Visited a supplier of protective and ergonomic gear. They sell and rent to assembly plants, shipyards and fit-out firms, whose people drill, grind and paint above their heads all shift. Sore shoulders cost these firms staff. They want a passive overhead shoulder exoskeleton: worn, unpowered, lifting both upper arms. They expect 500 a year.

**Help**
- As supplied, 3.6 kg of lift for each arm at its peak, felt at mid upper arm, about 230 mm from the shoulder joint. The strongest of five levels gives 7.1 kg (16 N m).
- The peak belongs a little above shoulder height. A fitter should be able to shift it slightly up or down.
- Hanging arms must feel no push.
- Wearers change the level themselves, without tools, and switch the help off with one hand, arm down. An empty arm support must not fly up when the thing is taken off.

**Fit and movement**
- One size to stock: waists of 75 to 125 cm, and at least 60 mm of back length adjustment. Shoulder joints lie about 170 mm from the body's midline.
- Arms go from 20 degrees behind hanging to 170 degrees up, and from 15 degrees across the body to 70 degrees out sideways.
- Wearers bend and twist all day, so the trunk must stay free.
- Painters look up for minutes on end and want relief for the neck.
- No more than 5.5 kg complete.

**Life**
- Up to 5,000 lifts a shift, 220 shifts a year, for five years, in dust and sweat. The lining round the arm must come off for washing.

This is a premium product. Comfort and life sell it, and cost comes after them. How we make it, and with whom, is open.

## Design

## What the arm asks for

7.1 kg at 230 mm is 16 N m at the shoulder; 3.6 kg is 8.1 N m. I allow 1 N m for friction and the moving parts' weight, so the strongest spring must give 17 N m. The cuff then carries 70 N. For the frame I count nothing as lost, so 17 / 0.23 = 74 N must reach the hips. Five years make 5,000 × 220 × 5 = 5.5 million lifts, so the load path is sized for fatigue.

## The main choices

| Question | Chosen | Rejected | Why it loses |
|---|---|---|---|
| Path to the hips | two separate towers in a hip belt | one rigid back frame | ties both shoulders to the pelvis when the wearer twists |
| Following the shoulder | three upright pivots a side | one hinge behind the shoulder | 100 mm from the joint, an 85 degree swing shifts the lift axis by 2 × 100 × sin 42.5° = 135 mm |
| Shaping the torque | cam and rocker | plain crank | with its dead centre at 20 degrees, it pushes an arm at −20 degrees backward with 17 × sin 40° = 11 N m |
| Energy store | gas spring | steel coil | the same force and rate store 60 J in the coil; at 2 J/cm³ that is about 235 g of wire, against 140 g for the whole gas spring |

## Towers that leave the back free

Each tower stands in a 48 mm deep socket of a hip plate and can swivel 12 degrees each way. A second socket, 32 mm further out, suits wider backs. Spring buttons lock the foot and the height; six holes at 14 mm give 70 mm of adjustment.

With the links opened, the cuff is 55 + 105 + 81 + 230 = 471 mm from the first pivot: 74 N × 0.471 m = 35 N m. I size for 37. The upper tube is 24 mm outside and 19.25 inside, with a section modulus of 795 mm³, so it sees 47 MPa. A 1.5 mm wall on the same bore would see 78. A hole roughly triples either figure, so the thick wall stays. Repeated 5.5 million times, 3 × 47 = 141 MPa is still doubtful for hard anodised 6061-T6: the fatigue sum has to be worked out, and the wall must grow if it fails.

A pad on the mid back stops the tower tipping: 35 N m over 0.24 m is about 150 N. With an arm out sideways, the tower rolls the belt with 74 N × 0.32 m = 24 N m; I take 26. That also bends the thinner lower tube: 26 N m / 335 mm³ = 78 MPa. The two hip plates meet in an aluminium bridge, on four metal inserts each: 26 / (4 × 0.0268) = 243 N an insert.

## A lift axis that follows the shoulder

Placing the axis takes two pivots and aiming it takes a third. The links are 55 and 105 mm, and fold over each other in a cloth sleeve. The end link reaches 81 mm forward and is cranked outward round the shoulder, which puts the middle of the arm's housing 25 mm outboard of the third pivot.

The pivots turn freely but carry the overhung moment. Each has a hardened 12 mm pin in two needle cups. In the long barrels the cups' centres are 27.7 mm apart: 37 / 0.0277 = 1.3 kN. The third pivot's short barrel has 17.7 mm and 26 N m, so 1.5 kN, against a rating of 6.4 kN. The pin, bored 7 mm, sees 37 N m / 150 mm³ = 247 MPa. Stop dogs keep the chain from folding backward.

## Torque only where it is wanted

A gas spring pushes a roller on the rocker's foot; the rocker's other roller rides a fixed cam. The cam has a dwell up to 20 degrees of lift, then half a wave that peaks near 115.

At the peak the rod moves 7.7 mm for each radian of lift. The supplied spring, 950 N when extended, has risen to 1,170 N there: 9.0 N m. The 1,810 N spring has risen to 2,220 N: 17.1 N m.

Pressed right in, that spring puts 2.6 kN on the foot roller and 3.3 kN on the cam roller. The main ball bearings share this as 1.5 and 1.8 kN, and the overhung arm adds up to 74 N × 98 / 27.5 = 0.26 kN. Static ratings of about 2.2 and 2.4 kN still cover that.

The cam shaft stands still in a split clamp on the end link. Two M5 screws press with 14 kN: 2 × 0.15 × 14 kN × 7.5 mm = 31.5 N m, nearly twice the need. Loosened, the clamp lets the peak shift 10 degrees each way.

## Off, and safe to let go

The dwell climbs slightly to its crest, so an empty arm is held back with 1,366 N × 31 mm × 0.006 = 0.25 N m. That is only 1 N at the cuff: a knock, or the arm's own weight once the belt is laid down, can take it over the crest, and it flies up. Switching off doesn't cure that: the strongest spring keeps 1 J for the arm, and against 1 N m of weight and friction 1 × cos 20° = 0.94 J lifts it from the crest to level. Before release, opening the cuff with the arm down must itself lock the arm down, by a catch still to be designed. To switch off, a half-round shaft turns a quarter turn under the rocker's tail and props it. This works only on the dwell, where the gap is 0.14 to 0.27 mm. A ball plunger holds both positions.

If an arm is released higher up, the spring's oil damping limits its speed. I estimate 2 J left for the rubber bumper, which is still to be tested.

The spring screws into the nose plate by hand. Its thread leaves after 20 mm and the rod is pressed in by 14 at most, so the spring is slack before it comes free. With the arm fully up it is slack from the start.

## Belt, cuff and neck rest

Ratchets and toothed straps draw in the hip pads; 50 mm webbing closes the front. The cuff's load runs through an aluminium cradle and four screws, with no plastic in the grip. Its foam liner peels off hook and loop. A springy neck rest is held by straps hooked to the belt.

## Making 500 a year

Die casting would need tools for four handed housing and cover shapes, all of which would still be bored, so those are milled. Moulds pay only where ribs, sockets or free curves rule out simpler work.

| Pieces | Material | Process | What it asks of the shape |
|---|---|---|---|
| Hip plates, back plates | PA6-GF30 | injection moulded | draft, even walls, cored lugs |
| Neck rest | PA6 | injection moulded | draft in its windows |
| Tubes | aluminium 6061-T6 | drawn, drilled, hard anodised | upper bore reamed |
| Housings, covers, links | aluminium 6061-T6 | milled | pocket corners of cutter radius |
| End links, clamp caps | aluminium 7075-T6 | milled | split and bore open to the cutter |
| Cam | 16MnCr5 | milled, case-hardened | dwell is one arc, so it can be ground |
| Rocker; cam and switch shafts | 42CrMo4 | milled; turned | holes reamed before the fork is cut |
| Bridge, cuff plate, cradles | aluminium 6061-T6 | laser-cut, cradles rolled | one thickness |
| Cuff shells; hip stiffeners | PP; ABS | laser-cut, formed hot | single curvature |
| Straps, sleeves | polyester, neoprene | cut, formed, sewn | straps that unroll flat; sleeves in panels that come off their last |
| Pads | foam | moulded | eased edges |

Gas springs, bearings, track rollers, buckles, ratchets, zips and buttons are bought. There are no cables or hoses.

## Building and servicing

The actuator fills from its inner side: outer bearing, switch, rocker, shaft, cam, cover. The cuff plate closes it. Links are stacked on the upper tube, the actuator is clamped on, and the sleeve is sewn and zipped round them. The lower tubes go into the belt's sockets first, and each tower then slides down over its own. The rear flap opens to the bridge's screws, and the back pad peels off its own.

## Check against the brief

The model doesn't have the changes called for here yet: it lacks the catch that locks the arm down, and still has the wider back pad, the first pivot further forward, the neck strap's hook where the arm brushes the strap, and the dwell's present climb.

| Target | Verdict |
|---|---|
| 3.6 and 7.1 kg at the peak | to be tested, as the 1 N m of losses is an estimate. At 90 degrees the supplied spring gives about 3.1 kg |
| Peak above shoulder height, adjustable | met: 115 degrees, ±10 |
| No push when hanging | no lift, but a backward push of 1 N at the cuff, 2 with the strongest spring; to be tested. If wearers feel it, the dwell must climb less before release |
| Level changed without tools; one-hand switch | change of level met with the empty arm at its upper stop, as the spring is slack only above 182 degrees; three of the five springs have still to be sized; switch to be tested, as it depends on its small gap and, when off, still leaves a nudge of about 0.5 J below 45 degrees, 1 J with the strongest spring |
| Empty arm stays down | missed, as a knock can beat the cam's crest and the arm then rises, with the strongest spring even when switched off; to be tested once opening the cuff locks it down |
| 170 degrees up | met: stop at 195 |
| 20 degrees back | missed in some link positions: the stop is at 25, but the cuff can meet the back pad or first link. Before release the pad must become narrower and the first pivot move rearward until the cuff clears both; how far has to be worked out, as the links must still reach 15 degrees across the body, and longer ones would load the pivots more |
| 15 across, 70 out | to be tested on wearers, with shoulder joints 170 mm from the midline |
| Waist 75 to 125 cm | large end met: about 500 mm of webbing a side, 200 of it in use at 101 cm. Small end to be tested |
| 60 mm of back length | met: 70 |
| Free trunk, neck relief | to be tested; a low arm brushes the neck rest's strap, whose hook must move until the two clear |
| 5.5 kg | budget 4.3 kg; the pieces add up to an estimated 4.9. To be weighed |
| 5.5 million lifts | to be tested, first at both tubes' holes and on the cam's track, which is not ground beyond the dwell. The gas spring's seals make a stroke with each lift: its maker has to state their life, which sets when the spring must be changed |
| Dust and sweat | ball bearings and rollers sealed, needle cups only greased; to be tested, and if dirt gets in, sealed cups must replace them |
| Washable arm lining | met: the liner peels off |
| Cost | not costed |

design.py (build123d, millimetres) builds the pieces and their assembly, and ends with product, the parts list, where each made piece names the folder of its shop programs. Its other words: bodies: what moves as one, the first standing still; joins: how the copies of a body hold; joints: a tree, each at 0 in the pose drawn; stops: copies that meet at the end of a range; followers: pushed along until they touch; springs: their two ends; order: each copy with the way it comes from, and how far; show: about six seconds of the product at work; stands: false if it is held, hung or bolted down; mounted: what a wall, door or bench holds; slings: cloth or cord fast to two bodies; yearly: how many are made in a year; spec: the ratings, loads, sizes and flows of such a product; tools: tool points with their payload; tolerances: datums, sizes and fits that matter, by piece. Part 1 of 4:

FILE: design.py
"""A hip belt carries two towers; each has three free pivots and a gas-spring lift."""

import math
from bisect import bisect
from functools import cache
from itertools import accumulate
from types import SimpleNamespace

from build123d import *


RIGHT, LEFT = "right", "left"
SIDES = (RIGHT, LEFT)
LEAD = 0.4  # lead-in chamfer of bores, spigots and pins
PRESS = 0.03  # a pressed shaft over its reamed hole
SEAT = 0.02  # a seat under the bought pin, needle cup or ball bearing that it grips
PLAY = 0.04  # a running or sliding shaft under its hole
END_PLAY = 0.1  # a shaft's shoulder before its face
SLIP = 0.02  # a hole that slips onto a dowel or a bearing, over its size
WEB = 1.2  # thickness of webbing
CLEAR = {3: 3.4, 4: 4.5, 5: 5.5}  # clearance holes of metric screws
M4_WASHER = (4.3, 9, 0.8)  # ISO 7089

POSE = {RIGHT: dict(j1=-77, j2=165, j3=43, lift=105), LEFT: dict(j1=-57, j2=164, j3=-3, lift=8)}

# Belt: a straight back between two arcs; a place on it is an angle from the back, a radius and a height
BELT_X, BELT_BACK, BELT_R = 18, 60, 165
PLATE_T, TRIM_T, BEAD_W = 3, 1.2, 4
PLATE_GAP = 10  # between the two hip plates
PLATE_TOP, PLATE_FOOT = 124, 48  # heights of a plate's inner end
PLATE_OUTLINE = [(16, 125), (56, 132), (54, 18), (24, 14), (7, 41)]  # angle, height
GUARD_FROM, GUARD_TO, GUARD_W, GUARD_T, GUARD_ROOM = 34.5, 53, 3, 2.6, 1.2  # the raised field in whose two bays the ratchets lie
LUG_BLEND, PLATE_SWEEP = 2.5, 70
# The towers' 26 N m meet in the bridge. It is screwed tight onto four inserts in each hip plate, with no plastic in the grip:
# an insert carries 245 N, holds 450 N by friction, and bears on the nylon with 10 MPa
BRIDGE, BRIDGE_T, BRIDGE_Z, BRIDGE_WINDOW = (68, 66), 3, 86, (44, 30)
BRIDGE_COLUMNS, BRIDGE_ROWS = (14, 27), (-26, 26)
BRIDGE_HOLES = [(way * y, z) for way in (1, -1) for y in BRIDGE_COLUMNS for z in BRIDGE_ROWS]
INSERT_D, INSERT_GRIP, INSERT_HEAD = 8, 0.05, (11, 1.5)
BACKING_T, BACKING_HOLE = 4, 10
BACKING_R = BELT_R - PLATE_T - BACKING_T / 2
BACKING_OUTLINE = [(14, 127), (59, 133), (57, 24), (24, 17), (7, 38)]
SKIRT_T, SKIRT_TOP, SKIRT_FLARE, SKIRT_BACK, SKIRT_R = 1.5, 38, 35, 90, 64
SKIRT_SEAM = 0.2  # its stitches draw it into the backing
SKIRT_OUTLINE = [(50, 3), (112, -6), (108, -20), (82, -31), (72, -24), (64, -38), (30, -46, 120)]  # from the middle, height, radius
LUMBAR_T, LUMBAR_EDGE = 14, 4
LUMBAR_R = BACKING_R - (BACKING_T + LUMBAR_T) / 2
LUMBAR_OUTLINE = [(70, 152), (128, 133), (128, 60), (70, 50)]  # across, height
FLAP_W, FLAP_T, FLAP_TOP, FLAP_FOOT, FLAP_OUT = 92, 1.5, 138, 37.3, 16
FLAP_HEM, FLAP_FOLD, FLAP_UNDER = 7, 2.5, 85  # its hem is bonded to the back of the lumbar pad, and it laps its foot from this height down
FLAP_R, FLAP_EDGE = 12, [(-FLAP_W / 2, 62), (2, 62), (16, 51), (FLAP_W / 2, 51)]  # across, height
LOOP_ANGLE, LOOP_Z, LOOP_R, LOOP_W = 20, 132.5, 12, 3  # suspender loops
LOOP_SEAM = LUMBAR_R + (LUMBAR_T + LOOP_W) / 2 - 0.4  # their legs are bonded to the back of the lumbar pad
RATCHET_ANGLE, RATCHET_Z, STRAP_PITCH = 46, 50, 60
RATCHET_L, RATCHET_W, RATCHET_BASE, RATCHET_SCREW, RATCHET_PEG = 50, 28, 2, -19, 15
RATCHET_COLLAR = (6.5, 2.5)  # its tapped collar lies in the hip plate, so that the screw stays under the strap
LADDER_W, LADDER_T, LADDER_TOOTH, LADDER_PITCH = 22, 2.6, 1, 3.6
LADDER_R = BELT_R + RATCHET_BASE + LADDER_T / 2
LADDER_FROM, LADDER_RISE_FROM, LADDER_TEETH_TO, LADDER_TO, LADDER_SLOPE = 40, 56, 77, 97, 9
STUD_ANGLE, STUD_D, PATCH, PATCH_UP = 92, 6, (26, 34), 5
STUD_L, STUD_HEAD, STUD_RECESS = 7, (12, 1.5), (14, 2.5)
# The belt's pull passes from the studs to the front webbing through a plastic stiffener: 200 N bear on its holes with 8 MPa
HIP_FACE, HIP_SHELL_T, CUSHION_T, CUSHION_EDGE = BELT_R + RATCHET_BASE - WEB, 1.5, 12, 4
STIFFENER_T = 2
HIP_BACK = HIP_FACE - HIP_SHELL_T - STIFFENER_T
STUD_SEAT = math.sqrt(HIP_BACK ** 2 - (STUD_HEAD[0] / 2) ** 2)  # the flat head bears on its rim
HIP_PAD_OUTLINE = [(-84, 136), (14, 156), (48, 155), (48, 62), (-44, 34), (-84, 42)]  # along the belt from the studs, height
HIP_PAD_SLITS = [(-66, 89, 76, 8, 90), (4, 102, 34, 9, 12)]  # place, length, width, slant
GUIDE_ANGLE, GUIDE_W, GUIDE_LEAN = 80.5, 35, 3
FRONT_W, FRONT_Z, FRONT_FROM, FRONT_LEAVES, FRONT_TURN, FRONT_R, FRONT_LOCK = 50, 122, 100, 109, 36, (22, 80), 36
TAIL_ANGLE, TAIL_Z, TAIL_W, TAIL_L, TAIL_SLANT = 105, 90, 38, 42, 24
SURPLUS_FOLD, SURPLUS_TURN = 1.8, 24  # the webbing that lets the belt out to a waist of 142 cm lies folded twice under the tail
HOOK_ANGLE, HOOK_Z, HOOK_NOSE, HOOK_LOOP_W, HOOK_LOOP_L, HOOK_LOOP_R, HOOK_LOOP_SKEW = 91, 175, 16, 8, 35, 2.1, 9
HOOK_R = HIP_FACE + 1.5 * WEB + HOOK_LOOP_R

# Bought side-release buckle for 50 mm webbing
BUCKLE_W, BUCKLE_H, BUCKLE_SOCKET, BUCKLE_PLUG = 57, 10, 51, 27
BUCKLE_SLOT, BUCKLE_BAR, BUCKLE_WALL, BUCKLE_RING = 4.6, 5, 1.8, 9

# Neck rest and its straps
NECK_AT, NECK_T = (-160, 0, 594), 3
NECK_LUG_X, NECK_LUG_T, NECK_BAR, NECK_SLOT = 59.5, 3.5, 4.5, (22, 3)
NECK_LOOP = (NECK_BAR + WEB) / 2
NECK_ROWS = [(-100, -14, 170), (-75, -9, 145), (-50, -5, 118), (-25, -2, 88), (0, 0, 68), (25, -2, 64), (50, -11, 69), (75, -27, 78), (100, -46, 88)]  # height, back, radius
NECK_EDGE = [(-30, -97), (-6, -91), (7, -75), (22, -52), (52, -33), (61, -17), (51, 0), (46, 25), (38, 46), (25, 62), (2, 75), (-50, 82)]  # forward, height
NECK_WINDOWS = [(102, 26, 33), (96, 9, 8.5)]  # width, height, middle
NECK_OPENING = [(44, -3), (45, -34), (52, -63), (14, -63), (14, -110)]
CHEST_W, CHEST_TILT, CHEST_HEADING, CHEST_RUN = 20, 14.5, 82, 195
HOOK_L, BAR_D, LOCK_BAR = 57, 3, 13
BAR_BEND = (BAR_D + WEB) / 2  # webbing round a buckle's bar

# Tower: heights are along the tube, from the mouth of the inner socket
FOOT_AT, LEAN_BACK, LEAN_OUT, TOE_IN = (-166, -80, 108), 4.5, 3, 20
SOCKET_D, SOCKET_DEEP, SOCKET_PITCH, LUG_R, LUG_H, LUG_WALL = 19.2, 48, 32, 13.2, 52, 3
WINDOW, SWIVEL, SOCKET_LEAD = (11, 7), 12, 1
DISH_R, DISH_FLOOR = 16, 10.7  # a hollow round each window, in which a fingertip presses the button right in
RIB_T, RIB_PITCH, RIBS = 2, 9, 5
LOWER_D, LOWER_WALL = 19, 1.5
UPPER_D, UPPER_WALL = 24, 2.5  # it carries the arm's moment past its holes, inside the sleeve
UPPER_BORE, TUBE_EDGE = 19.25, 0.5  # reamed; coated, it slides on the lower tube with 0.1 to 0.3 of play
UPPER_FROM, UPPER_TO = 86, 245
HEIGHT_FIRST, HEIGHT_PITCH, HEIGHTS, HEIGHT_SET = 104, 14, 6, 4
BUTTON_D, BUTTON_STAND, BUTTON_L, BUTTON_W, BUTTON_T, BUTTON_END = 6, 5.8, 38, 8, 0.5, 26
BUTTON_DOME = 2.8  # its round head leads it under the tube's wall once a fingertip has pressed it in
FOOT_BUTTON, HEIGHT_BUTTON = -25, HEIGHT_FIRST + HEIGHT_SET * HEIGHT_PITCH
LOWER_FROM, LOWER_TO = -SOCKET_DEEP, HEIGHT_BUTTON + BUTTON_END
PLUG_FROM, PLUG_FLANGE = LOWER_TO + HEIGHT_PITCH + 1, 3  # a millimetre past the shortest setting
PAD_Z, PAD_SCREWS, PAD_OFF = 213, (-8, 8), 25
PAD_W, PAD_H, PAD_PLATE_T, PAD_T, PAD_BOSS, PAD_FLOOR = 92, 136, 2.5, 12, 12, 3

# Each link pivot is a plain hardened pin, two needle cups in a barrel, a thrust collar and two stop dogs
# The strongest spring puts up to 37 N m on a pivot (26 on the third): 1.5 kN on a cup that is rated 6.4 kN, and 250 MPa in the pin
BARREL_D, BARREL_H = 24, 40
END_BARREL_H, BARREL_LIP, LIP_D, CUP_SUNK = 30, 2, 13, 0.3
PIVOT_GAP, COLLAR_D, DOG_R, DOG_H = 6, 18, 9.2, 5.6
SWINGS = {"j1": (0, 100), "j2": (90, 80), "j3": (-20, 110)}  # middle, and so far each way
PIN_D, PIN_FOOT, END_PIN_FOOT, PIN_THREAD, PIN_HOLLOW = 12, 20, 15, 12, 7  # shafting that is sold hardened and ground to h6
CUP_D, CUP_L, CUP_WALL = 16, 10, 0.5  # HK 1210
PIVOT_WASHER, PIVOT_FLOAT = (6.4, 18, 1.6), 0.2  # ISO 7093
# The links lie folded in their sleeve. Opened, they keep the cuff's axis within 6 of a shoulder 170 from the middle, from 20 degrees across the body to 80 out sideways
FIRST_LINK, SECOND_LINK, LINK_WEB, LINK_BLEND = 55, 105, 8, 6.5
RISER_L = 35
SPIGOT_D, RISER_HOLLOW = 18, (12, 36)
SPIGOT_R, SPIGOT_LEAD = 1.5, 1.6  # the fillet at the spigot's root, and the chamfer of its eye that clears it
SECOND_H, SECOND_EYE_H, SECOND_WEB, SECOND_NECK, SEAT_END = 28, 107, 13, 24, 1.5  # its bar climbs from eye to eye, with 70 MPa in it

# End link and its split clamp on the cam shaft
END_REACH, EYE_R, EYE_IN, EYE_OUT, NECK_H, EYE_EDGE = 81, 20.5, 2.5, 16.5, 18, 1.5
END_CRANK, END_CORNER = 25, 12  # the third pivot stands so far inboard of the housing's middle, behind the shoulder
END_FOOT, END_TOP = -NECK_H / 2, END_BARREL_H - NECK_H / 2  # the barrel's faces, from the lift axis
ANVIL, ANVIL_T = 17, 9  # the bumper's seat from the barrel
BUMPER_HOLLOW, BUMPER_Z, BUMPER_W, BUMPER_BEAD, BUMPER_BEAD_Z = 40, (-4, 32), 25, 6, 13  # its hollow lies round the lift axis, and its bead in a groove of the seat
SPLIT, CLAMP_SCREW_Z, CLAMP_SCREW_OUT, CLAMP_SEAT = 0.6, 15, 7.6, 7
SCREW_SEAT = (CLAMP_SCREW_Z - 4.7, CLAMP_SCREW_OUT + 6.3)  # floor and wall of a clamp screw's recess, from the lift axis and the housing's face
ZONE, ZONE_MARK, MARK_W, MARK_DEEP = 10, (11, 17), 1, 0.3
ZONE_PIN, ZONE_PIN_TIP, ZONE_PIN_Z, KEYWAY_FLOOR, KEYWAY_FROM = (4, 12), 5.2, 7.6, 4.6, 3
SNAP_BACK, SNAP_H, SNAP_HOLE, SNAP_THREAD = 40, 4.2, 3.5, 6
TAB_OUTLINE = [(-23, 1), (-2, -18), (19, -3), (6, 20), (-14, 19)]

# Sleeves: rows along the spine (x, rear, front, outer, inner, fullness). A sleeve lies flat round its folded links; its hood looks along the arm, and they meet in a round seam
SLEEVE_FROM, SLEEVE_T, SLEEVE_MOUTH, ZIP_AT, ZIP_W, ZIP_H = 84, 1.5, 47.5, -1, 14, 1
SLEEVE_TWIST, SLEEVE_TILT, SLEEVE_RAKE, SLIDER_AT = {RIGHT: 35, LEFT: -6}, {RIGHT: 2.3, LEFT: 3.8}, 6, (22, ZIP_AT, -17.2)
HOOD_FROM, SEAM_R = 338, 33
SEAM = (-SEAM_R, SEAM_R, -SEAM_R, SEAM_R, 2)
SLEEVE_ROWS = {
    RIGHT: [(0, -18, 18, -17, 18, 2), (25, -19, 14, -16, 17, 2), (80, -28, 12, -17, 20, 2.1), (120, -48, 12, -19, 23, 2.2), (160, -87, 12, -21, 27, 2.6), (205, -94, 13, -21, 28, 2.6),
            (272, -100, 18, -21, 27, 2.5), (308, -66, 27, -28, 28, 2.2), (HOOD_FROM, *SEAM), (HOOD_FROM + 5, -30, 34, -33, 33, 2)],
    LEFT: [(0, -18, 18, -17, 18, 2), (25, -19, 14, -16, 18, 2), (80, -27, 12, -17, 22, 2.1), (120, -46, 12, -18, 26, 2.3), (160, -86, 12, -22, 30, 2.7), (205, -93, 13, -22, 32, 2.7),
           (272, -100, 18, -23, 29, 2.5), (308, -70, 27, -29, 30, 2.2), (HOOD_FROM, *SEAM), (HOOD_FROM + 5, -30, 34, -33, 33, 2)]}
HOOD_ROWS = {
    RIGHT: [(-5, -35, 31, -31, 33, 2), (0, *SEAM), (14, -28, 50, -50, 26, 2.5), (33, -20, 82, -74.8, 16, 3), (56, -13, 84, -72.8, 10, 3.2), (69, -4, 78, -59, 8, 2.8), (78, 24, 60, -46, 4, 2.2)],
    LEFT: [(-5, -35, 31, -31, 33, 2), (0, *SEAM), (14, -29, 54, -43, 31, 2.5), (33, -23, 86, -55.7, 29, 3), (54, -14, 88, -54, 28, 3.2), (67, -6, 80, -41, 26, 2.8), (77, 22, 62, -28, 10, 2.2)]}

# Actuator: x along the arm from the lift axis, y up with the arm level, z outward from the housing's face
HOUSING_T, COVER_T, CUFF_PLATE_T, WALL, FRONT_WALL, HOUSING_EDGE = 32, 3, 4, 2.5, 10, 1
HOUSING_FRONT, HOUSING_TOP, HOUSING_BOTTOM = 68, 30, -49
SPRING_BORE, NOSE_THREAD, DOWEL_DEEP, BAY_D = 24.5, 11.5, 6.5, 6.6
HOUSING_OUTLINE = [(HOUSING_FRONT, HOUSING_TOP, 0), (-24, HOUSING_TOP, 11), (-39, -11, 10), (35, HOUSING_BOTTOM, 10), (HOUSING_FRONT, HOUSING_BOTTOM, 0)]  # corner, radius
MID = -(HOUSING_T + COVER_T) / 2
BOSS_D, BOSS_H, BOSS_EDGE, SEAT_FLOOR, POCKET_R = 43, 2, 0.5, 6, 4.2
OUTER_BEARING, INNER_BEARING = (15, 28, 7), (12, 28, 8)  # 6902 and 6001
CASE_SCREWS, CASE_BOSS, CASE_THREAD = [(-29, -9), (35, -43), (62.5, -43), (62.5, 24.5)], 4.3, 12
CORNER_SCREW = (-21, 20)
DOWEL_AT, DOWEL, DOWEL_SLOT, COVER_PLAY = (44, -44), (3, 8), 4.5, 0.04  # the rocker pin places the cover, the dowel turns it, and its other seats have play
RETAINER_SCREW_R, RETAINER_SCREW_FIRST = 23.5, 50
RETAINER_T, RETAINER_BORE, RETAINER_D = 2, 23, 45
LIFT_START, LIFT_DWELL, LIFT_END, LIFT_SKEW = -25, 20, 195, 1.15
LIFT_STOPS = (LIFT_START, LIFT_END)
DWELL_RISE = 0.006  # degrees of the rocker for each degree of lift: the dwell climbs to a crest, and holds an empty arm back with 0.25 N m
CAM_T, CAM_HEX, CAM_FROM, CAM_NOSE, CAM_HOLE, CAM_HOLES = 8, 14, -42, 8, 5, [(15.5, -40), (15.5, -4), (15.5, 32), (14.5, 66)]
SHAFT_COLLAR, SHAFT_BORE, HEX_CORNERS, SPACER_D = 18, 7, 15.7, 15.5
SHAFT_HEX_BAND, CAM_HEX_BAND = 0.012, 0.01  # plus or minus: the hardened cam slips on, with no more play than the switch's gap allows
INDEX_D, INDEX_T, INDEX_STEM, INDEX_LINE = 17, 1.5, 6, 1.5
INDEX_PRESS = 0.03
ROCKER_AT, ROCKER_T, ROCKER_SLOT, ROCKER_SWING, ROCKER_BUSH = (27, 20), 18, 12.3, 23.5, (6, 8, 6)
ROCKER_PIN = (5.98, 30)  # 6 f7, as the bushes ask
ROLLER_AT, ROCKER_FOOT = (5, -26), (23, -31)  # from the rocker's pin, on the cam's crest
CAM_ROLLER, FOOT_ROLLER = (6, 19, 12), (5, 16, 12)  # yoke track rollers NATV6 and NATV5
HUB_R, EYE_SMALL, CUTTER_R, SLOT_FLOOR = 7, 6, 3.2, -11
ROCKER_ROOM = ROCKER_T / 2 + 0.15
ROCKER_PIN_DEEP = ROCKER_PIN[1] / 2 - ROCKER_ROOM + 1
SWITCH_AT, SWITCH_D, SWITCH_END, SWITCH_HOLE, SWITCH_FLATS, SWITCH_THROW = (49, 14), 12, 7, 7.2, 5, 90
SWITCH_NOTCH, SWITCH_SHOULDER, SWITCH_FOOT, SWITCH_PIN, SWITCH_PIN_Z = 1.1, -2, -33.4, (2, 8), -28.5
# The switch turns under the rocker's tail wherever the arm hangs, in any zone: the gap is 0.27 on the crest and 0.14 at the back stop, of which play and give take 0.1
# Switched off, the tail settles on it by 45 degrees of lift, which leaves the arm a nudge of 0.5 J. Switched on, the tail's tip bars the switch at every lift above that
LATCH_GAP, LATCH_R, LATCH_ANGLE, LATCH_REACH, LATCH_TOP, LATCH_EDGE = 0.25, 6.5, 95, 22.8, 6.9, 0.5
NOTCH_L, SWITCH_THREAD, BLOCK_EDGE = ROCKER_T + 0.6, 5.5, SWITCH_AT[1] - 8.5
DETENT_Z, DETENT_D, DETENT_DEEP, PLUNGER_GAP = -5.2, 2.2, 1, 0.1
LEVER_L, LEVER_R, LEVER_T, LEVER_ANGLE, LEVER_Z = 18, 5.5, 4, 110, 0.4
# The gas spring's own thread runs in the nose plate. It leaves after 20 mm, and the rod is never pressed in by more than 14
SPRING_Y, SPRING_D, SPRING_PITCH, SPRING_L, SPRING_ROD, SPRING_STROKE, SPRING_FRONT = -14, 24, 1.5, 58, 12, 16, 60
ROD_L, SPRING_THREAD, SPRING_TAIL = SPRING_L - 12, 46, 21
NOSE_L, NOSE_W, NOSE_NOTCH, NOSE_SCREWS = 12, 34, (6, 9), [(y, z) for y in (-22, 22) for z in (-9.5, 9.5)]
CARTRIDGE_D, CARTRIDGE_L, CARTRIDGE_RECESS, FLUTES, FLUTE_L, FLUTE_D, FLUTE_DEEP = 32, 44, (24, 0.5), 14, 22, 6, 0.6
CARTRIDGE_SEAT, CARTRIDGE_THREAD = SPRING_FRONT + SPRING_L - HOUSING_FRONT - NOSE_L, 30
TETHER_W, TETHER_TOP, TETHER_SNAP, CUFF_PAD_SCREW, CUFF_PAD_T = 20, 52, (122, 12), (105, 11), 1
CUFF_PLATE_OUTLINE = [(118, 29, 20), (-23, 29, 10), (-38, -11, 10), (35, -48, 10), (84, -48, 30), (144, -29, 10), (144, 6, 14)]
CUFF_PAD_OUTLINE = [(95, 27, 12), (95, -22, 8), (148, -20, 22), (148, 20, 20)]

# Cuff: layers rolled round one section that lies flat on the cuff plate
CUFF_R, CUFF_FLAT, CUFF_SIDE, CUFF_TILT, CUFF_Y = 61, 28, 6, 7, -30
SHELL_T, LINER_T, BAND_T = 2, 5, 1.5
# Four screws clamp cradle, spacer and cuff plate metal to metal. 70 N on the cuff ask 125 N of shear and 100 N of pull of a screw, whose 2.5 kN hold 370 N by friction
CUFF_ROWS, CUFF_SCREW_OFF, CUFF_SPACER, SPACER_PLAY = (104, 136), 8, (26, 46), 0.5
CUFF_SCREWS, CUFF_SPACER_AT = [(way * CUFF_SCREW_OFF, h) for h in CUFF_ROWS for way in (-1, 1)], sum(CUFF_ROWS) / 2
CRADLE_T, CRADLE_SINK = 3, 9  # 70 N on the cuff stress its inner corner with under 90 MPa
CRADLE_OUTLINE = [(-16, 96, 6), (27, 96, 10), (27, 182, 20), (96, 196, 10), (96, 232, 10), (-16, 238, 10)]  # round the arm from the screws, along it, radius
LINER_OFF, BAND_OFF = -(SHELL_T + LINER_T) / 2 - CRADLE_T, (SHELL_T + BAND_T) / 2
LINER_TONGUE = (45, 135, 92)  # from and to round the arm, and its edge along it; it pads the cradle and its screws
TRIM_OFF, BINDING_W = BAND_OFF + (BAND_T + WEB) / 2, 7
STRAP_LAP, STRAP_END, STRAP_PLY = 60, 369, BAND_T + 0.1  # degrees from the top: each strap laps its own start by 75 mm
UPPER_BAND, MIDDLE_BAND, LOWER_BAND = (118, 12, 0, 30), (165, 13, 8, 38), (227, 5, 17, 40)  # middle, skew downward, skew outward, width
KEEPER, HANDLE = (152, 266, 13, 4), (202, 20, 14)  # from, to, width, height; from, width, stand-off

# Bought ball plunger and spring pin
BALL_PLUNGER_D = 4  # thread, M
BALL_PLUNGER_L = 9  # body length, without the nose
BALL_PLUNGER_NOSE = 2.5  # ball diameter
BALL_PLUNGER_S = 0.8  # stroke; the nose stands out as far
BALL_PLUNGER_SLOT = 0.6  # screwdriver slot's width; 0 with a hexagon socket
BALL_PLUNGER_HEX = 0  # hexagon socket across flats; 0 with a slot
BALL_PLUNGER_DEEP = 0.7  # depth of the slot or socket
SPRING_PIN_D = 4  # nominal diameter: that of the drilled hole
SPRING_PIN_L = 24  # length
SPRING_PIN_WALL = 0.8  # wall thickness
SPRING_PIN_CHAMFER = 0.75  # length of the tapered ends
SPRING_PIN_SLOT = 0.48  # slot width, fitted


# ---- Places ----

def polar(r, angle, about=(0, 0)):
    return about[0] + r * math.cos(math.radians(angle)), about[1] + r * math.sin(math.radians(angle))


def on_belt(angle, r, z):
    """A frame on the right half of the belt: x along it, y up, z outward."""
    x, y = polar(r, 180 + angle, (BELT_X, -BELT_BACK / 2))
    return Plane((x, y, z), x_dir=(*polar(1, angle - 90), 0), z_dir=(*polar(1, 180 + angle), 0)).location


def handed(side, place, flip="y"):
    """A place of the right side, or its mirror image on the left for a piece that is mirrored or symmetric along its own y or z."""
    if side == RIGHT:
        return place
    plane = Plane(place)
    origin, x, z = (Vector(v.X, -v.Y, v.Z) for v in (plane.origin, plane.x_dir, plane.z_dir))
    return Plane(origin, x_dir=x, z_dir=z if flip == "y" else -z).location


# Lift: the 950 N spring, rising by half over its stroke, gives 9 N m at 115 degrees, or 3.6 kg at the cuff after friction and the arm's own weight.
# The strongest spring, 1810 N, gives 7.1 kg and puts 3.3 kN on the cam's roller, 2.6 kN on the foot's and 3.8 kN on the switch.
# The springs come out oil-damped, at 0.1 m/s at most, which costs 6% at 180 degrees a second. Of the strongest one's 31 J a released arm
# brings 2 J to the bumper, which stops it within 10 degrees and with 30 N m.
def rocker_turn(lift):
    """How far the rocker has swung toward the cam from its crest: the dwell lies before that, and half a cosine wave beyond."""
    wave = min(max(lift - LIFT_DWELL, 0) / (LIFT_END - LIFT_DWELL), 1)
    return DWELL_RISE * min(lift - LIFT_DWELL, 0) - ROCKER_SWING * (1 - math.cos(math.pi * wave ** LIFT_SKEW)) / 2


def on_rocker(place, lift):
    """A place of the rocker in the housing."""
    return Vector(ROCKER_AT) + Vector(place).rotate(Axis.Z, rocker_turn(lift))


def rod_tip(lift):
    """The rod is right out before the arm is right up, so that the spring is changed unloaded."""
    return max(on_rocker(ROCKER_FOOT, lift).X + FOOT_ROLLER[1] / 2, SPRING_FRONT - SPRING_STROKE)


FOOT = Pos(FOOT_AT) * Rot(X=LEAN_OUT) * Rot(Y=-LEAN_BACK) * Rot(Z=TOE_IN)
BACK = Plane((BELT_X - BELT_R, 0, BRIDGE_Z), x_dir=(0, -1, 0), z_dir=(-1, 0, 0)).location
CHEST = Pos(on_belt(HOOK_ANGLE, HOOK_R, HOOK_Z).position) * Rot(X=90 - CHEST_TILT)
END_FACE = MID - END_CRANK  # the housing's outer face in the end link
END_AXIS = Pos(END_REACH, END_FACE) * Rot(X=90)  # the lift axis in it
OVER, FORWARD, REARWARD = Rot(X=180), Rot(Y=90), Rot(Y=-90)  # turn a piece's z down, along x, against x


@cache
def frames(side):
    pose, f = POSE[side], SimpleNamespace(belt=Location(), chest=CHEST, foot=FOOT)
    f.j1 = FOOT * Pos(Z=UPPER_TO + PLUG_FLANGE)
    f.first = f.j1 * Pos(Z=PIVOT_GAP) * Rot(Z=180 + pose["j1"])
    f.riser = f.first * Pos(FIRST_LINK, 0, BARREL_H + PIVOT_GAP) * Rot(Z=pose["j2"] - SWINGS["j2"][0])
    f.second = f.riser * Pos(Z=RISER_L) * Rot(Z=SWINGS["j2"][0])
    f.j3 = f.second * Pos(SECOND_LINK, 0, SECOND_EYE_H)
    f.end = f.j3 * Pos(Z=PIVOT_GAP - END_FOOT) * Rot(Z=pose["j3"])
    f.pivots = [f.j1, f.riser * OVER, f.j3]
    f.axis = f.end * END_AXIS
    f.cam = f.axis * Rot(Z=-90)
    f.arm = f.cam * Rot(Z=pose["lift"])
    f.rocker = f.arm * Pos(*ROCKER_AT, MID) * Rot(Z=rocker_turn(pose["lift"]))
    f.roller, f.foot_roller = f.rocker * Pos(ROLLER_AT), f.rocker * Pos(ROCKER_FOOT)
    f.switch = f.arm * Pos(SWITCH_AT)
    f.lever = f.switch * Pos(Z=LEVER_Z + LEVER_T / 2) * Rot(Z=LEVER_ANGLE)
    f.detent = f.switch * Pos(SWITCH_D / 2 + PLUNGER_GAP, 0, DETENT_Z) * REARWARD
    f.nose = f.arm * Pos(HOUSING_FRONT, SPRING_Y, MID)
    f.rod = f.arm * Pos(rod_tip(pose["lift"]), SPRING_Y, MID) * FORWARD
    f.plate = f.arm * Pos(Z=-HOUSING_T - COVER_T)
    f.cuff = f.plate * Pos(0, CUFF_Y, -CUFF_PLATE_T) * Rot(Z=CUFF_TILT) * Plane.YZ.location
    f.pad = FOOT * Pos(PAD_OFF, 0, PAD_Z) * FORWARD
    f.sleeve = FOOT * Pos(Z=SLEEVE_FROM) * Rot(Z=180 + pose["j1"] + pose["j2"] + pose["j3"] - SLEEVE_TWIST[side]) * Plane.ZX.location * Rot(Y=SLEEVE_TILT[side]) * Rot(Z=SLEEVE_RAKE)
    f.hood = f.sleeve * Pos(X=HOOD_FROM) * Rot(X=SLEEVE_TWIST[side])
    return f


def at(side, frame, offset=Location(), flip="y"):
    """A place in one of a side's frames."""
    return handed(side, getattr(frames(side), frame) * offset, flip)


def both(frame, *offsets, flip="y"):
    """The same places on the right side, then on the left."""
    return [at(side, frame, offset, flip) for side in SIDES for offset in offsets or [Location()]]


# ---- Shapes that several pieces use ----

def outline(corners, radius=0):
    """A polygon whose corners (x, y) or (x, y, radius) are rounded."""
    with BuildSketch() as sketch:
        points = [c[:2] for c in corners]
        turn = sum(a[0] * b[1] - a[1] * b[0] for a, b in zip(points, points[1:] + points[:1]))
        Polygon(*points[::1 if turn > 0 else -1], align=None)
        for corner in corners:
            if r := corner[2] if len(corner) > 2 else radius:
                fillet(sketch.vertices().sort_by_distance((*corner[:2], 0))[0], r)
    return sketch.sketch


def sector(inner, outer, middle, angle):
    with BuildSketch() as sketch:
        with BuildLine():
            arcs = [CenterArc((0, 0), r, middle - angle / 2, angle) for r in (inner, outer)]
            Line(arcs[0] @ 0, arcs[1] @ 0)
            Line(arcs[0] @ 1, arcs[1] @ 1)
        make_face()
    return sketch.sketch


def turned(profile):
    """A solid of revolution about z, from (diameter, z) or (diameter, z, chamfer) round its half section."""
    with BuildPart() as part:
        with BuildSketch(Plane.XZ) as half:
            add(outline([(p[0] / 2, p[1]) for p in profile]))
            for d, z, size in (p for p in profile if len(p) > 2):
                chamfer(half.vertices().sort_by_distance((d / 2, z, 0))[0], size)
        revolve(axis=Axis.Z)
    return part.part


def bore(d, depth, lead=LEAD, point=0):
    """The room of a hole from z = 0 down, with its lead-in and, if it is blind, a drill's point of that angle."""
    tip = d / 2 / math.tan(math.radians(point / 2)) if point else 0
    mouth = [(d + 2 * lead, 0), (d, -lead)] if lead else [(d, 0)]
    return turned([(0, 0), *mouth, (d, -depth), (0, -depth - tip)])


def tapped(d, depth):
    """The room of a blind thread, and of its core hole three pitches deeper."""
    pitch = {3: 0.5, 4: 0.7, 5: 0.8, 6: 1}[d]
    core, end = d - pitch, depth + 3 * pitch
    return turned([(0, 0), (d, 0), (d, -depth), (core, -depth), (core, -end), (0, -end - core / 2 / math.tan(math.radians(70)))])


def ring(inner, outer, height, edge=0):
    return turned([(inner, 0), (outer, 0, edge), (outer, height, edge), (inner, height)] if edge else [(inner, 0), (outer, 0), (outer, height), (inner, height)])


def creases(part):
    """The edges where two faces meet at an angle."""
    found = []
    for edge in part.edges():
        normals = [face.normal_at(edge @ 0.5) for face in part.faces() if any(edge.is_same(e) for e in face.edges())]
        if len(normals) == 2 and normals[0].get_angle(normals[1]) > 20:
            found.append(edge)
    return found


def mirrored(part, about=Plane.XZ):
    with BuildPart() as left:
        add(part)
        mirror(about=about, mode=Mode.REPLACE)
    return left.part


# ---- Sheet goods: a flat pattern rolled along a path of straights and (radius, angle) bends ----

def run(move):
    return move[0] * math.radians(abs(move[1])) if isinstance(move, tuple) else move


def station(path, s, right=0):
    """Place and heading at the length s along a path, moved to its right."""
    (x, y, heading), *moves = path
    for k, move in enumerate(moves):
        length = s if k == len(moves) - 1 else min(s, run(move))
        if isinstance(move, tuple):
            radius = math.copysign(move[0], move[1])
            centre = polar(radius, heading + 90, (x, y))
            heading += math.degrees(length / radius)
            x, y = polar(radius, heading - 90, centre)
        else:
            x, y = polar(length, heading, (x, y))
        s -= length
    return *polar(right, heading - 90, (x, y)), heading


def jog(r, flat, left):
    """Two opposite bends with a flat between them, which shift a path so far to its left."""
    angle = math.degrees(math.acos((2 * r - abs(left)) / math.hypot(2 * r, flat)) - math.atan2(flat, 2 * r))
    return [(r, math.copysign(angle, left)), flat, (r, -math.copysign(angle, left))]


def span(moves):
    return station([(0, 0, 0), *moves], sum(map(run, moves)))[0]


def stretches(path, start, end):
    """The (from, to, move) of a path between two lengths."""
    marks = [-math.inf, *accumulate(map(run, path[1:-1])), math.inf]
    return [(max(a, start), min(b, end), move) for a, b, move in zip(marks, marks[1:], path[1:]) if min(b, end) - max(a, start) > 1e-6]


def band(path, thick, start=0, end=None):
    """The plan of a sheet that follows a path."""
    end = sum(map(run, path[1:])) if end is None else end
    with BuildSketch() as plan:
        with BuildLine():
            for a, b, move in stretches(path, start, end):
                for right in (-thick / 2, thick / 2):
                    points = [station(path, s, right)[:2] for s in (a, (a + b) / 2, b)]
                    ThreePointArc(*points) if isinstance(move, tuple) else Line(points[0], points[2])
            for s in (start, end):
                Line(*(station(path, s, right)[:2] for right in (-thick / 2, thick / 2)))
        make_face()
    return plan.sketch


def strip(path, thick, width):
    """A plain strap along a whole path, as (path, thickness, pattern)."""
    length = sum(map(run, path[1:]))
    return path, thick, outline([(0, -width / 2), (length, -width / 2), (length, width / 2), (0, width / 2)])


def rolled(path, thick, pattern):
    """A flat pattern (x along the path, y up) rolled along the path."""
    face = pattern.face()
    box = face.bounding_box()
    plain = box.size.X * box.size.Y - face.area < 1e-3
    rim, tightest = 0 if plain else 0.3, min(move[0] for move in path[1:] if isinstance(move, tuple))
    with BuildPart() as sheet:
        with BuildSketch(Plane.XY.offset(box.min.Y - rim)):
            add(band(path, thick, box.min.X - rim, box.max.X + rim))
        extrude(amount=box.size.Y + 2 * rim, dir=(0, 0, 1))
    solid = sheet.part.solid()
    for wire in [] if plain else [face.outer_wire(), *face.inner_wires()]:
        knife = []
        for edge in wire.edges():
            count = max(int(edge.length / min(2, tightest / 4)), 12)
            points = [edge @ (k / count) for k in range(count + 1)]
            rails = [Edge.make_spline([(*station(path, p.X, right)[:2], p.Y) for p in points], parameters=list(range(count + 1))) for right in (-thick / 2 - 0.05, thick / 2 + 0.05)]
            knife.append(Face.make_surface_from_curves(*rails))
        solid = min(solid.split(Shell(knife), keep=Keep.ALL).solids(), key=lambda s: abs(s.volume - face.area * thick) + 1e6 * (s.bounding_box().size.Z > box.size.Y + rim))
    return Part([solid])


def slanted(start, end, width, holes=()):
    """The pattern of a straight strap from one point to another, with (place, diameter) holes."""
    along = (Vector(end) - Vector(start)).normalized()
    across = Vector(-along.Y, along.X) * width / 2
    with BuildSketch() as pattern:
        add(outline([tuple(Vector(p) + across * way)[:2] for p, way in ((start, -1), (end, -1), (end, 1), (start, 1))]))
        for place, d in holes:
            with Locations(place):
                Circle(d / 2, mode=Mode.SUBTRACT)
    return pattern.sketch


# ---- Belt ----

def belt_path(r):
    return [(*polar(r, 120, (BELT_X, BELT_BACK / 2)), 210), (r, 60), BELT_BACK, (r, 120)]


def belt_s(angle, r, way=1):
    """The length along the belt to an angle on its right (way 1) or left (way -1)."""
    return r * math.pi / 3 + BELT_BACK / 2 + way * (BELT_BACK / 2 + r * math.radians(angle))


def belt_band(inner, outer):
    """A ring of the belt's right half, in the frame of the tower's foot."""
    r = (inner + outer) / 2
    with BuildPart() as part:
        with BuildSketch(Plane.XY.offset(-80)):
            add(band(belt_path(r), outer - inner, belt_s(25, r, -1), belt_s(85, r)))
        extrude(amount=320, dir=(0, 0, 1))
    return FOOT.inverse() * part.part


def seen_from_behind(places):
    return [tuple((FOOT.inverse() * place).position)[1:] for place in places]


def drafted(sketch, x0, x1):
    """A sketch in the y-z plane drawn along x with one degree of draft, largest at x1."""
    with BuildPart() as part:
        with BuildSketch(Plane.YZ.offset(x1)):
            add(sketch)
        extrude(amount=x1 - x0, dir=(-1, 0, 0), taper=1)
    return part.part


def lug_slab(plan, z0, z1, base=26, draft=1):
    """A plan drawn between two heights; top and bottom close in toward the rear, for draft."""
    rise = math.tan(math.radians(draft))
    with BuildPart() as slab:
        with BuildSketch(Plane.XY.offset(z0 - 2)):
            add(plan)
        extrude(amount=z1 - z0 + 4, dir=(0, 0, 1))
        with BuildSketch(Plane.XZ):
            add(outline([(x, z + way * (x - base) * rise) for x, z, way in ((-20, z0, -1), (60, z0, -1), (60, z1, 1), (-20, z1, 1))]))
        extrude(amount=90, both=True, mode=Mode.INTERSECT)
    return slab.part


SOCKETS = [(0, 0), (0, -SOCKET_PITCH)]


BAY_FROM, BAY_HALF = RATCHET_ANGLE - math.degrees((RATCHET_L / 2 + GUARD_ROOM) / BELT_R), RATCHET_W / 2 + GUARD_ROOM


def plate_field(start, end, low, high):
    """A field of the hip plate between two angles and two heights, with round corners."""
    return outline(seen_from_behind([on_belt(a, BELT_R, z) for a, z in ((start, low), (end, low), (end, high), (start, high))]), 2)


def lug_pockets():
    """The rooms that core out the socket lug and the guard from the wearer's side."""
    with BuildSketch() as plan:
        add(outline([(44, LUG_R - LUG_WALL + 0.8), (1, LUG_R - LUG_WALL + 0.4), (1, -SOCKET_PITCH - 12.4), (44, -SOCKET_PITCH - 34.6)]))
        with Locations(*SOCKETS):
            Circle(SOCKET_D / 2 + LUG_WALL, mode=Mode.SUBTRACT)
        fillet([v for v in plan.vertices() if v.X < 20], 0.8)
    middle = -LUG_H / 2
    panel = plate_field(BAY_FROM + 2, GUARD_TO - 2, RATCHET_Z + BAY_HALF + PLATE_T, RATCHET_Z + STRAP_PITCH - BAY_HALF - PLATE_T)
    hollow = belt_band(BELT_R - 2 * PLATE_T, BELT_R - PLATE_T + GUARD_T) & extrude(Plane.YZ * panel, amount=90, dir=(1, 0, 0), mode=Mode.PRIVATE)
    return [hollow, *(lug_slab(plan.sketch.faces().sort_by(SortBy.AREA)[-1], z0, z1) for z0, z1 in ((-LUG_H + LUG_WALL, middle - 1), (middle + 1, -LUG_WALL)))]


def socket_cores(top=1):
    """The two tube sockets, with a lead-in and half a degree of draft."""
    flare = 2 * math.tan(math.radians(0.5))
    mouth = SOCKET_D + flare * SOCKET_DEEP + 2 * SOCKET_LEAD
    profile = [(0, top), (mouth + flare * top, top), (mouth, -0.2), (mouth - 2 * SOCKET_LEAD, -0.2 - SOCKET_LEAD), (SOCKET_D, -SOCKET_DEEP), (0, -SOCKET_DEEP)]
    return [Pos(at) * turned(profile) for at in SOCKETS]


def plate_holes():
    """Frames on the hip plate's face, with the diameters of the holes for bridge and ratchets."""
    holes = [(BACK * Pos(y, z), INSERT_D - INSERT_GRIP) for y, z in BRIDGE_HOLES if y > 0]
    for ratchet in ratchets():
        holes += [(ratchet * round_plate(RATCHET_SCREW), RATCHET_COLLAR[0] + 0.3), (ratchet * round_plate(RATCHET_PEG), 4.2)]
    return holes


def round_plate(along):
    """From a frame on the hip plate to another so far along it."""
    return Pos(Z=-BELT_R) * Rot(Y=math.degrees(along / BELT_R)) * Pos(Z=BELT_R)


def ratchets():
    return [on_belt(RATCHET_ANGLE, BELT_R, RATCHET_Z + k * STRAP_PITCH) for k in (0, 1)]


@cache
def hip_plate_moulding():
    inner_end = [Pos(BELT_X - BELT_R, -PLATE_GAP / 2, z) for z in (PLATE_FOOT, PLATE_TOP)]
    corners = seen_from_behind([on_belt(a, BELT_R, z) for a, z in PLATE_OUTLINE] + inner_end)
    edge = outline([(*corner, PLATE_SWEEP if k == 3 else 9) for k, corner in enumerate(corners)])
    with BuildSketch() as trim:
        add(edge)
        offset(amount=-1.5)
        with BuildSketch(mode=Mode.PRIVATE) as field:
            add(edge)
            offset(amount=-1.5 - BEAD_W)
        add(field.sketch, mode=Mode.SUBTRACT)
        add(outline([(24, -120), (120, -120), (120, 60), (24, 60)]), mode=Mode.SUBTRACT)  # flat under the bridge
        low, high = RATCHET_Z - RATCHET_W / 2 - 1, RATCHET_Z + STRAP_PITCH + RATCHET_W / 2 + 1  # and under the ratchets
        add(outline(seen_from_behind([on_belt(a, BELT_R, z) for a, z in ((34, low), (70, low), *((a, high) for a in range(70, 33, -6)))])), mode=Mode.SUBTRACT)
    with BuildSketch() as guard:
        add(plate_field(GUARD_FROM, GUARD_TO, low - GUARD_W, high - GUARD_W))
        for z in (RATCHET_Z, RATCHET_Z + STRAP_PITCH):
            add(plate_field(BAY_FROM, 70, z - BAY_HALF, z + BAY_HALF), mode=Mode.SUBTRACT)
    with BuildSketch() as lug:
        with Locations(*SOCKETS):
            Circle(LUG_R)
        add(outline([(0, LUG_R), (44, LUG_R + 1.5), (44, -SOCKET_PITCH - 38), (*polar(LUG_R, 240, SOCKETS[1]),), (0, -SOCKET_PITCH)]))
        fillet([v for v in lug.vertices() if abs(v.X) < 1e-6 and -SOCKET_PITCH < v.Y < 0], LUG_BLEND)
    with BuildSketch() as rib:
        add(outline([(1, LUG_R - 1), (1, LUG_R + 0.5), (33, LUG_R + 19), (33, LUG_R - 1)]))
    with BuildPart() as plate:
        add(belt_band(BELT_R - PLATE_T - 6, BELT_R) & drafted(edge, 10, 70))
        add(belt_band(BELT_R - 1, BELT_R + TRIM_T) & extrude(Plane.YZ * trim.sketch, amount=90, dir=(1, 0, 0), mode=Mode.PRIVATE))
        add(belt_band(BELT_R - 1, BELT_R + GUARD_T) & extrude(Plane.YZ * guard.sketch, amount=90, dir=(1, 0, 0), mode=Mode.PRIVATE))
        add(lug_slab(lug.sketch, -LUG_H, 0))
        for k in range(RIBS):
            z = -LUG_H / 2 + (k - (RIBS - 1) / 2) * RIB_PITCH
            add(lug_slab(rib.sketch, z - RIB_T / 2 - 0.2, z + RIB_T / 2 + 0.2, draft=0.6))
        add(belt_band(BELT_R - PLATE_T - 60, BELT_R - PLATE_T), mode=Mode.SUBTRACT)
        add(lug_pockets() + socket_cores(), mode=Mode.SUBTRACT)
        for _, y in SOCKETS:  # windows in which the foot button lets the tower swivel
            with BuildSketch(Plane.YZ.offset(-5)):
                with Locations((y, FOOT_BUTTON)):
                    RectangleRounded(*WINDOW, 1.5)
            extrude(amount=12, dir=(-1, 0, 0), taper=-1, mode=Mode.SUBTRACT)
            with Locations((-DISH_FLOOR - DISH_R, y, FOOT_BUTTON)):
                Sphere(DISH_R, rotation=(0, 0, 180), mode=Mode.SUBTRACT)
    return plate.part


@cache
def make_right_hip_plate():
    with BuildPart() as plate:
        add(hip_plate_moulding())
        for place, d in plate_holes():
            with Locations(FOOT.inverse() * place):
                Cylinder(d / 2, 3 * PLATE_T, mode=Mode.SUBTRACT)
    return plate.part


def make_left_hip_plate():
    return mirrored(make_right_hip_plate())

def make_belt_bridge():
    with BuildPart() as bridge:  # joins the hip plates under the flap
        with BuildSketch():
            RectangleRounded(*BRIDGE, 6)
            RectangleRounded(*BRIDGE_WINDOW, 10, mode=Mode.SUBTRACT)
            with Locations(*BRIDGE_HOLES):
                Circle(CLEAR[5] / 2, mode=Mode.SUBTRACT)
        extrude(amount=BRIDGE_T)
    return bridge.part


def make_bridge_insert():
    across, high = INSERT_HEAD
    return turned([(5, 0), (INSERT_D, 0, 0.2), (INSERT_D, -PLATE_T), (across, -PLATE_T), (across, -PLATE_T - high, 0.3), (5, -PLATE_T - high)])


def both_ways(rows, r):
    return [(belt_s(a, r), z) for a, z in rows] + [(belt_s(a, r, -1), z) for a, z in rows[::-1]]


def belt_backing():
    middle = belt_s(0, BACKING_R) - BELT_BACK / 2
    screw = RATCHET_ANGLE + math.degrees(RATCHET_SCREW / BELT_R)
    with BuildSketch() as pattern:
        add(outline(both_ways(BACKING_OUTLINE, BACKING_R), 12))
        with Locations(*both_ways([(screw, RATCHET_Z), (screw, RATCHET_Z + STRAP_PITCH)], BACKING_R)):
            Circle(BACKING_HOLE / 2, mode=Mode.SUBTRACT)  # room for screw heads
        with Locations(*[(middle + way * sum(BRIDGE_COLUMNS) / 2, BRIDGE_Z + z) for way in (-1, 1) for z in BRIDGE_ROWS]):
            SlotCenterToCenter(BRIDGE_COLUMNS[1] - BRIDGE_COLUMNS[0], INSERT_HEAD[0] + 2, mode=Mode.SUBTRACT)  # and for the inserts' heads
    return belt_path(BACKING_R), BACKING_T, pattern.sketch


def make_belt_backing():
    return rolled(*belt_backing())


def belt_skirt():
    path = [(*polar(SKIRT_R, 90, (SKIRT_R, SKIRT_BACK / 2)), 180), (SKIRT_R, 90), SKIRT_BACK, (SKIRT_R, 90)]
    middle = run(path[1]) + SKIRT_BACK / 2
    return path, SKIRT_T, outline([(middle + way * s, *more) for way in (1, -1) for s, *more in SKIRT_OUTLINE[::way]], 2)


def make_belt_skirt():
    return rolled(*belt_skirt())


def lumbar_band(inner, outer):
    r = (inner + outer) / 2
    with BuildPart() as part:
        with BuildSketch():
            add(band(belt_path(r), outer - inner, belt_s(60, r, -1), belt_s(60, r)))
        extrude(amount=200, dir=(0, 0, 1))
    return part.part


@cache
def make_lumbar_pad():
    with BuildPart() as pad:
        add(lumbar_band(LUMBAR_R - LUMBAR_T / 2, LUMBAR_R + LUMBAR_T / 2))
        add(drafted(outline(LUMBAR_OUTLINE + [(-y, z) for y, z in LUMBAR_OUTLINE[::-1]], 22), -160, -80), mode=Mode.INTERSECT)
        fillet(creases(pad.part), LUMBAR_EDGE)
    return pad.part


FLAP_X = BELT_X - BELT_R - FLAP_OUT


def belt_flap():
    """It hangs over the bridge, and ends in a tab to pull it open."""
    top, lowest = BELT_X - LUMBAR_R - (LUMBAR_T + FLAP_T) / 2, FLAP_EDGE[-1][1]
    path = [(top, FLAP_TOP + FLAP_FOLD + FLAP_HEM, 270), FLAP_HEM, (FLAP_FOLD, -90), top - FLAP_FOLD - FLAP_X - FLAP_R, (FLAP_R, 90), FLAP_TOP - FLAP_R - lowest]
    end = sum(map(run, path[1:])) + lowest
    return path, FLAP_T, outline([(0, FLAP_W / 2, 0), (0, -FLAP_W / 2, 0), *((end - z, y, 4) for y, z in FLAP_EDGE)])


def make_belt_flap():
    return rolled(*belt_flap())


def flap_foot():
    x = FLAP_X + FLAP_T
    return strip([(x, FLAP_UNDER, 270), FLAP_UNDER - FLAP_FOOT - FLAP_R, (FLAP_R, 90), BELT_X - BACKING_R - x - FLAP_R], FLAP_T, FLAP_W)


def make_flap_foot():
    return rolled(*flap_foot())


def suspender_loop():
    return strip([(LOOP_R, -5, 90), 8, (LOOP_R, 180), 8], 2, LOOP_W)


def make_suspender_loop():
    return rolled(*suspender_loop())


def ladder_z(angle):
    """How far a toothed strap has risen from its ratchet."""
    return max(LADDER_R * math.radians(angle - LADDER_RISE_FROM), 0) * math.tan(math.radians(LADDER_SLOPE))


def studs():
    return [on_belt(STUD_ANGLE, LADDER_R + LADDER_T / 2, RATCHET_Z + k * STRAP_PITCH + ladder_z(STUD_ANGLE)) for k in (0, 1)]


@cache
def make_right_toothed_strap():
    def edge(angle, way, radius):
        return belt_s(angle, LADDER_R), ladder_z(angle) + way * LADDER_W / 2, radius

    pattern = outline([edge(LADDER_FROM, -1, 3), edge(LADDER_RISE_FROM, -1, 80), edge(LADDER_TO, -1, 5), edge(LADDER_TO, 1, 5), edge(LADDER_RISE_FROM, 1, 80), edge(LADDER_FROM, 1, 3)])
    step = math.degrees(LADDER_PITCH / LADDER_R)
    teeth = [LADDER_FROM + 2 + k * step for k in range(int((LADDER_TEETH_TO - LADDER_FROM - 2) / step))]
    with BuildPart() as strap:
        add(rolled(belt_path(LADDER_R), LADDER_T, pattern))
        with Locations(*[on_belt(a, LADDER_R + LADDER_T / 2, ladder_z(a)) * Rot(Y=-22) for a in teeth]):
            Box(2.2, LADDER_W + 6, 1.3 * LADDER_TOOTH, mode=Mode.SUBTRACT)
        with Locations(on_belt(STUD_ANGLE, LADDER_R, ladder_z(STUD_ANGLE))):
            Cylinder(STUD_D / 2 + 0.1, 3 * LADDER_T, mode=Mode.SUBTRACT)
    return strap.part


def make_left_toothed_strap():
    return mirrored(make_right_toothed_strap())


def make_ratchet_base():
    with BuildPart() as base:
        with BuildSketch(Plane.XZ):
            add(outline([(-RATCHET_L / 2, -4, 0), (RATCHET_L / 2, -4, 0), (RATCHET_L / 2, 10, 4), (10, 10, 4), (2, 6, 4), (-RATCHET_L / 2, 5, 2)]))
        extrude(amount=RATCHET_W / 2, both=True)
        with Locations(Pos(Z=-BELT_R) * Rot(X=90)):
            Cylinder(BELT_R, 2 * RATCHET_W, mode=Mode.SUBTRACT)
        with BuildSketch(Plane.XZ):  # the strap's channel runs right through
            with Locations((0, -BELT_R)):
                add(sector(BELT_R + RATCHET_BASE, BELT_R + 20, 90, 24))
        extrude(amount=LADDER_W / 2 + 0.8, both=True, mode=Mode.SUBTRACT)
        with Locations(round_plate(RATCHET_PEG)):
            Cylinder(2, 2.6)
        with Locations(round_plate(RATCHET_SCREW) * Pos(Z=-RATCHET_COLLAR[1])):
            Cylinder(RATCHET_COLLAR[0] / 2, RATCHET_COLLAR[1] + 1, align=(Align.CENTER, Align.CENTER, Align.MIN))
            Cylinder(4 / 2, 4 * RATCHET_COLLAR[1], mode=Mode.SUBTRACT)
        with Locations(Pos(20, 0, 6) * Rot(X=90)):  # the lever's rivet
            Cylinder(1.5, 2 * RATCHET_W, mode=Mode.SUBTRACT)
    return base.part


def make_ratchet_lever():
    with BuildPart() as lever:
        with BuildSketch(Plane.XZ):
            add(outline([(23, 4, 1), (23, 12, 3), (3, 13.5, 2), (0, 8, 1), (-6, 8, 1), (-9, 11, 2), (-25, 10, 1), (-25, 7, 0.8), (-12, 7, 1), (-10, 4.7, 1), (6, 4.7, 0)]))
        extrude(amount=LADDER_W / 2 + 0.6, both=True)
        with Locations(Pos(20, 0, 6) * Rot(X=90)):
            Cylinder(1.5, RATCHET_W + 0.1)
        for way in (-1, 1):
            with Locations(Pos(20, way * RATCHET_W / 2, 6) * Rot(X=-90 * way)):
                add(turned([(0, 0), (5.5, 0), (5.5, 1.4, 0.8), (0, 1.4)]))
    return lever.part


def hip_layer(outer, thick, slits=()):
    r = outer - thick / 2
    middle = belt_s(STUD_ANGLE, r)
    with BuildSketch() as pattern:
        add(outline([(middle + s * r / HIP_FACE, z) for s, z in HIP_PAD_OUTLINE], 20))
        with Locations(*[(middle, stud.position.Z) for stud in studs()]):
            Circle(STUD_D / 2 + 0.2, mode=Mode.SUBTRACT)
        for s, z, length, width, slant in slits:  # the mouths of its pockets
            with Locations((middle + s, z)):
                SlotOverall(length, width, rotation=slant, mode=Mode.SUBTRACT)
    return belt_path(r), thick, pattern.sketch


def hip_shell():
    return hip_layer(HIP_FACE, HIP_SHELL_T, HIP_PAD_SLITS)


def hip_stiffener():
    return hip_layer(HIP_FACE - HIP_SHELL_T, STIFFENER_T)


@cache
def make_right_hip_shell():
    return rolled(*hip_shell())


def make_left_hip_shell():
    return mirrored(make_right_hip_shell())


@cache
def make_right_hip_stiffener():
    return rolled(*hip_stiffener())


def make_left_hip_stiffener():
    return mirrored(make_right_hip_stiffener())


def stud_patch():
    r, half = HIP_FACE + WEB / 2, 10
    path = [(*polar(r, -half, (-r, 0)), 90 - half), (r, 2 * half)]
    with BuildSketch() as pattern:
        with Locations((run(path[1]) / 2, PATCH_UP)):
            RectangleRounded(*PATCH, 3)
            with Locations((0, -PATCH_UP)):
                Circle(STUD_D / 2 + 0.2, mode=Mode.SUBTRACT)
    return path, WEB, pattern.sketch


@cache
def make_stud_patch():
    return rolled(*stud_patch())


def cushion_band(inner, outer):
    """A ring of the belt, in the frame of the hip pad's face at its studs."""
    with BuildPart() as part:
        with BuildSketch(Plane.XZ):
            with Locations((0, -HIP_FACE)):
                add(sector(inner, outer, 95, 100))
        extrude(amount=-200)
    return part.part


@cache
def make_right_hip_cushion():
    with BuildPart() as pad:
        add(cushion_band(HIP_BACK - CUSHION_T, HIP_BACK))
        with BuildSketch(Plane.XY.offset(-48)):
            add(outline([(s * 0.95, z) for s, z in HIP_PAD_OUTLINE], 20))
        extrude(amount=60, taper=1, mode=Mode.INTERSECT)
        fillet(creases(pad.part), CUSHION_EDGE)
        with Locations(*[(0, stud.position.Z, HIP_BACK - HIP_FACE) for stud in studs()]):  # it covers the studs' heads
            Cylinder(STUD_RECESS[0] / 2, 2 * STUD_RECESS[1], mode=Mode.SUBTRACT)
    return pad.part


def make_left_hip_cushion():
    return mirrored(make_right_hip_cushion(), Plane.XY)


def strap_guide():
    rise = LADDER_T + WEB + 0.7
    over = [*jog(1.8, 1.8, rise), LADDER_W + 2, *jog(1.8, 1.8, -rise)]
    return strip([(-(STRAP_PITCH + span(over)) / 2 - 4, 0, 0), 4, *over, STRAP_PITCH - span(over), *over, 4], WEB, GUIDE_W)


def make_strap_guide():
    return rolled(*strap_guide())


PLY = WEB + 0.05  # middle to middle of webbing that lies on webbing
WEAVE = math.degrees(math.asin((2 * BAR_BEND + PLY) / LOCK_BAR))


def front_path():
    """The right front webbing, from the hip pad through its slider and round the belly."""
    r, cross = HIP_FACE + WEB / 2, LOCK_BAR * math.cos(math.radians(WEAVE))
    start, lead = on_belt(FRONT_FROM, r, 0).position, FRONT_LOCK / 2 - LOCK_BAR
    weave = [lead, (BAR_BEND + PLY, -WEAVE), cross, (BAR_BEND, 2 * WEAVE), cross, (BAR_BEND + PLY, -WEAVE), lead]
    return [(start.X, start.Y, FRONT_FROM - 90), (r, FRONT_LEAVES - FRONT_FROM), 2, (FRONT_R[0], FRONT_TURN), *weave, (FRONT_R[1], 180 - FRONT_LEAVES - FRONT_TURN)]


BUCKLE_SPAN = BUCKLE_SOCKET + BUCKLE_PLUG - 2 * BUCKLE_BAR - WEB  # between the two loops of webbing
FRONT_END = station(front_path(), sum(map(run, front_path()[1:])))
BUCKLE_LOOP = 6.2  # webbing, middle to middle, round the buckle's bar


def front_webbing():
    """It turns round the buckle's bar and comes back on itself through the slider, which locks both plies."""
    r, path, pinch = 1.8, front_path(), jog(6, 8, PLY - BUCKLE_LOOP)
    straight = -FRONT_END[1] - BUCKLE_SPAN / 2 - r
    back = [(move[0] + math.copysign(PLY, move[1]), -move[1]) if isinstance(move, tuple) else move for move in path[:1:-1]]
    (pad, lap), lead = path[1:3]
    middle, outer = PLY + 2 * SURPLUS_FOLD, PLY + 4 * SURPLUS_FOLD
    surplus = [(pad + PLY, -lap), (SURPLUS_FOLD, 180), (pad + middle, lap), lead, (FRONT_R[0] + middle, SURPLUS_TURN),
               (SURPLUS_FOLD, -180), (FRONT_R[0] + outer, -SURPLUS_TURN), lead, (pad + outer, -lap)]
    return strip([*path, straight, (r, -90), BUCKLE_LOOP - 2 * r, (r, -90), 12, *pinch, straight - 12 - span(pinch), *back, *surplus], WEB, FRONT_W)


def make_front_webbing():
    return rolled(*front_webbing())


def belt_tail():
    return strip([(TAIL_L / 2, 0, 180), TAIL_L, (2.5, -180), TAIL_L], WEB, TAIL_W)


def make_belt_tail():
    return rolled(*belt_tail())


def webbing_slot():
    """A slot whose edges are eased for the webbing."""
    half = [(BUCKLE_SLOT / 2 + ease, z) for ease, z in ((1, -BUCKLE_H), (1, -2.5), (0, -1.5), (0, 1.5), (1, 2.5), (1, BUCKLE_H))]
    with BuildPart() as slot:
        with BuildSketch(Plane.XZ):
            add(outline(half + [(-x, -z) for x, z in half]))
        extrude(amount=FRONT_W / 2 + 0.5, both=True)
    return slot.part
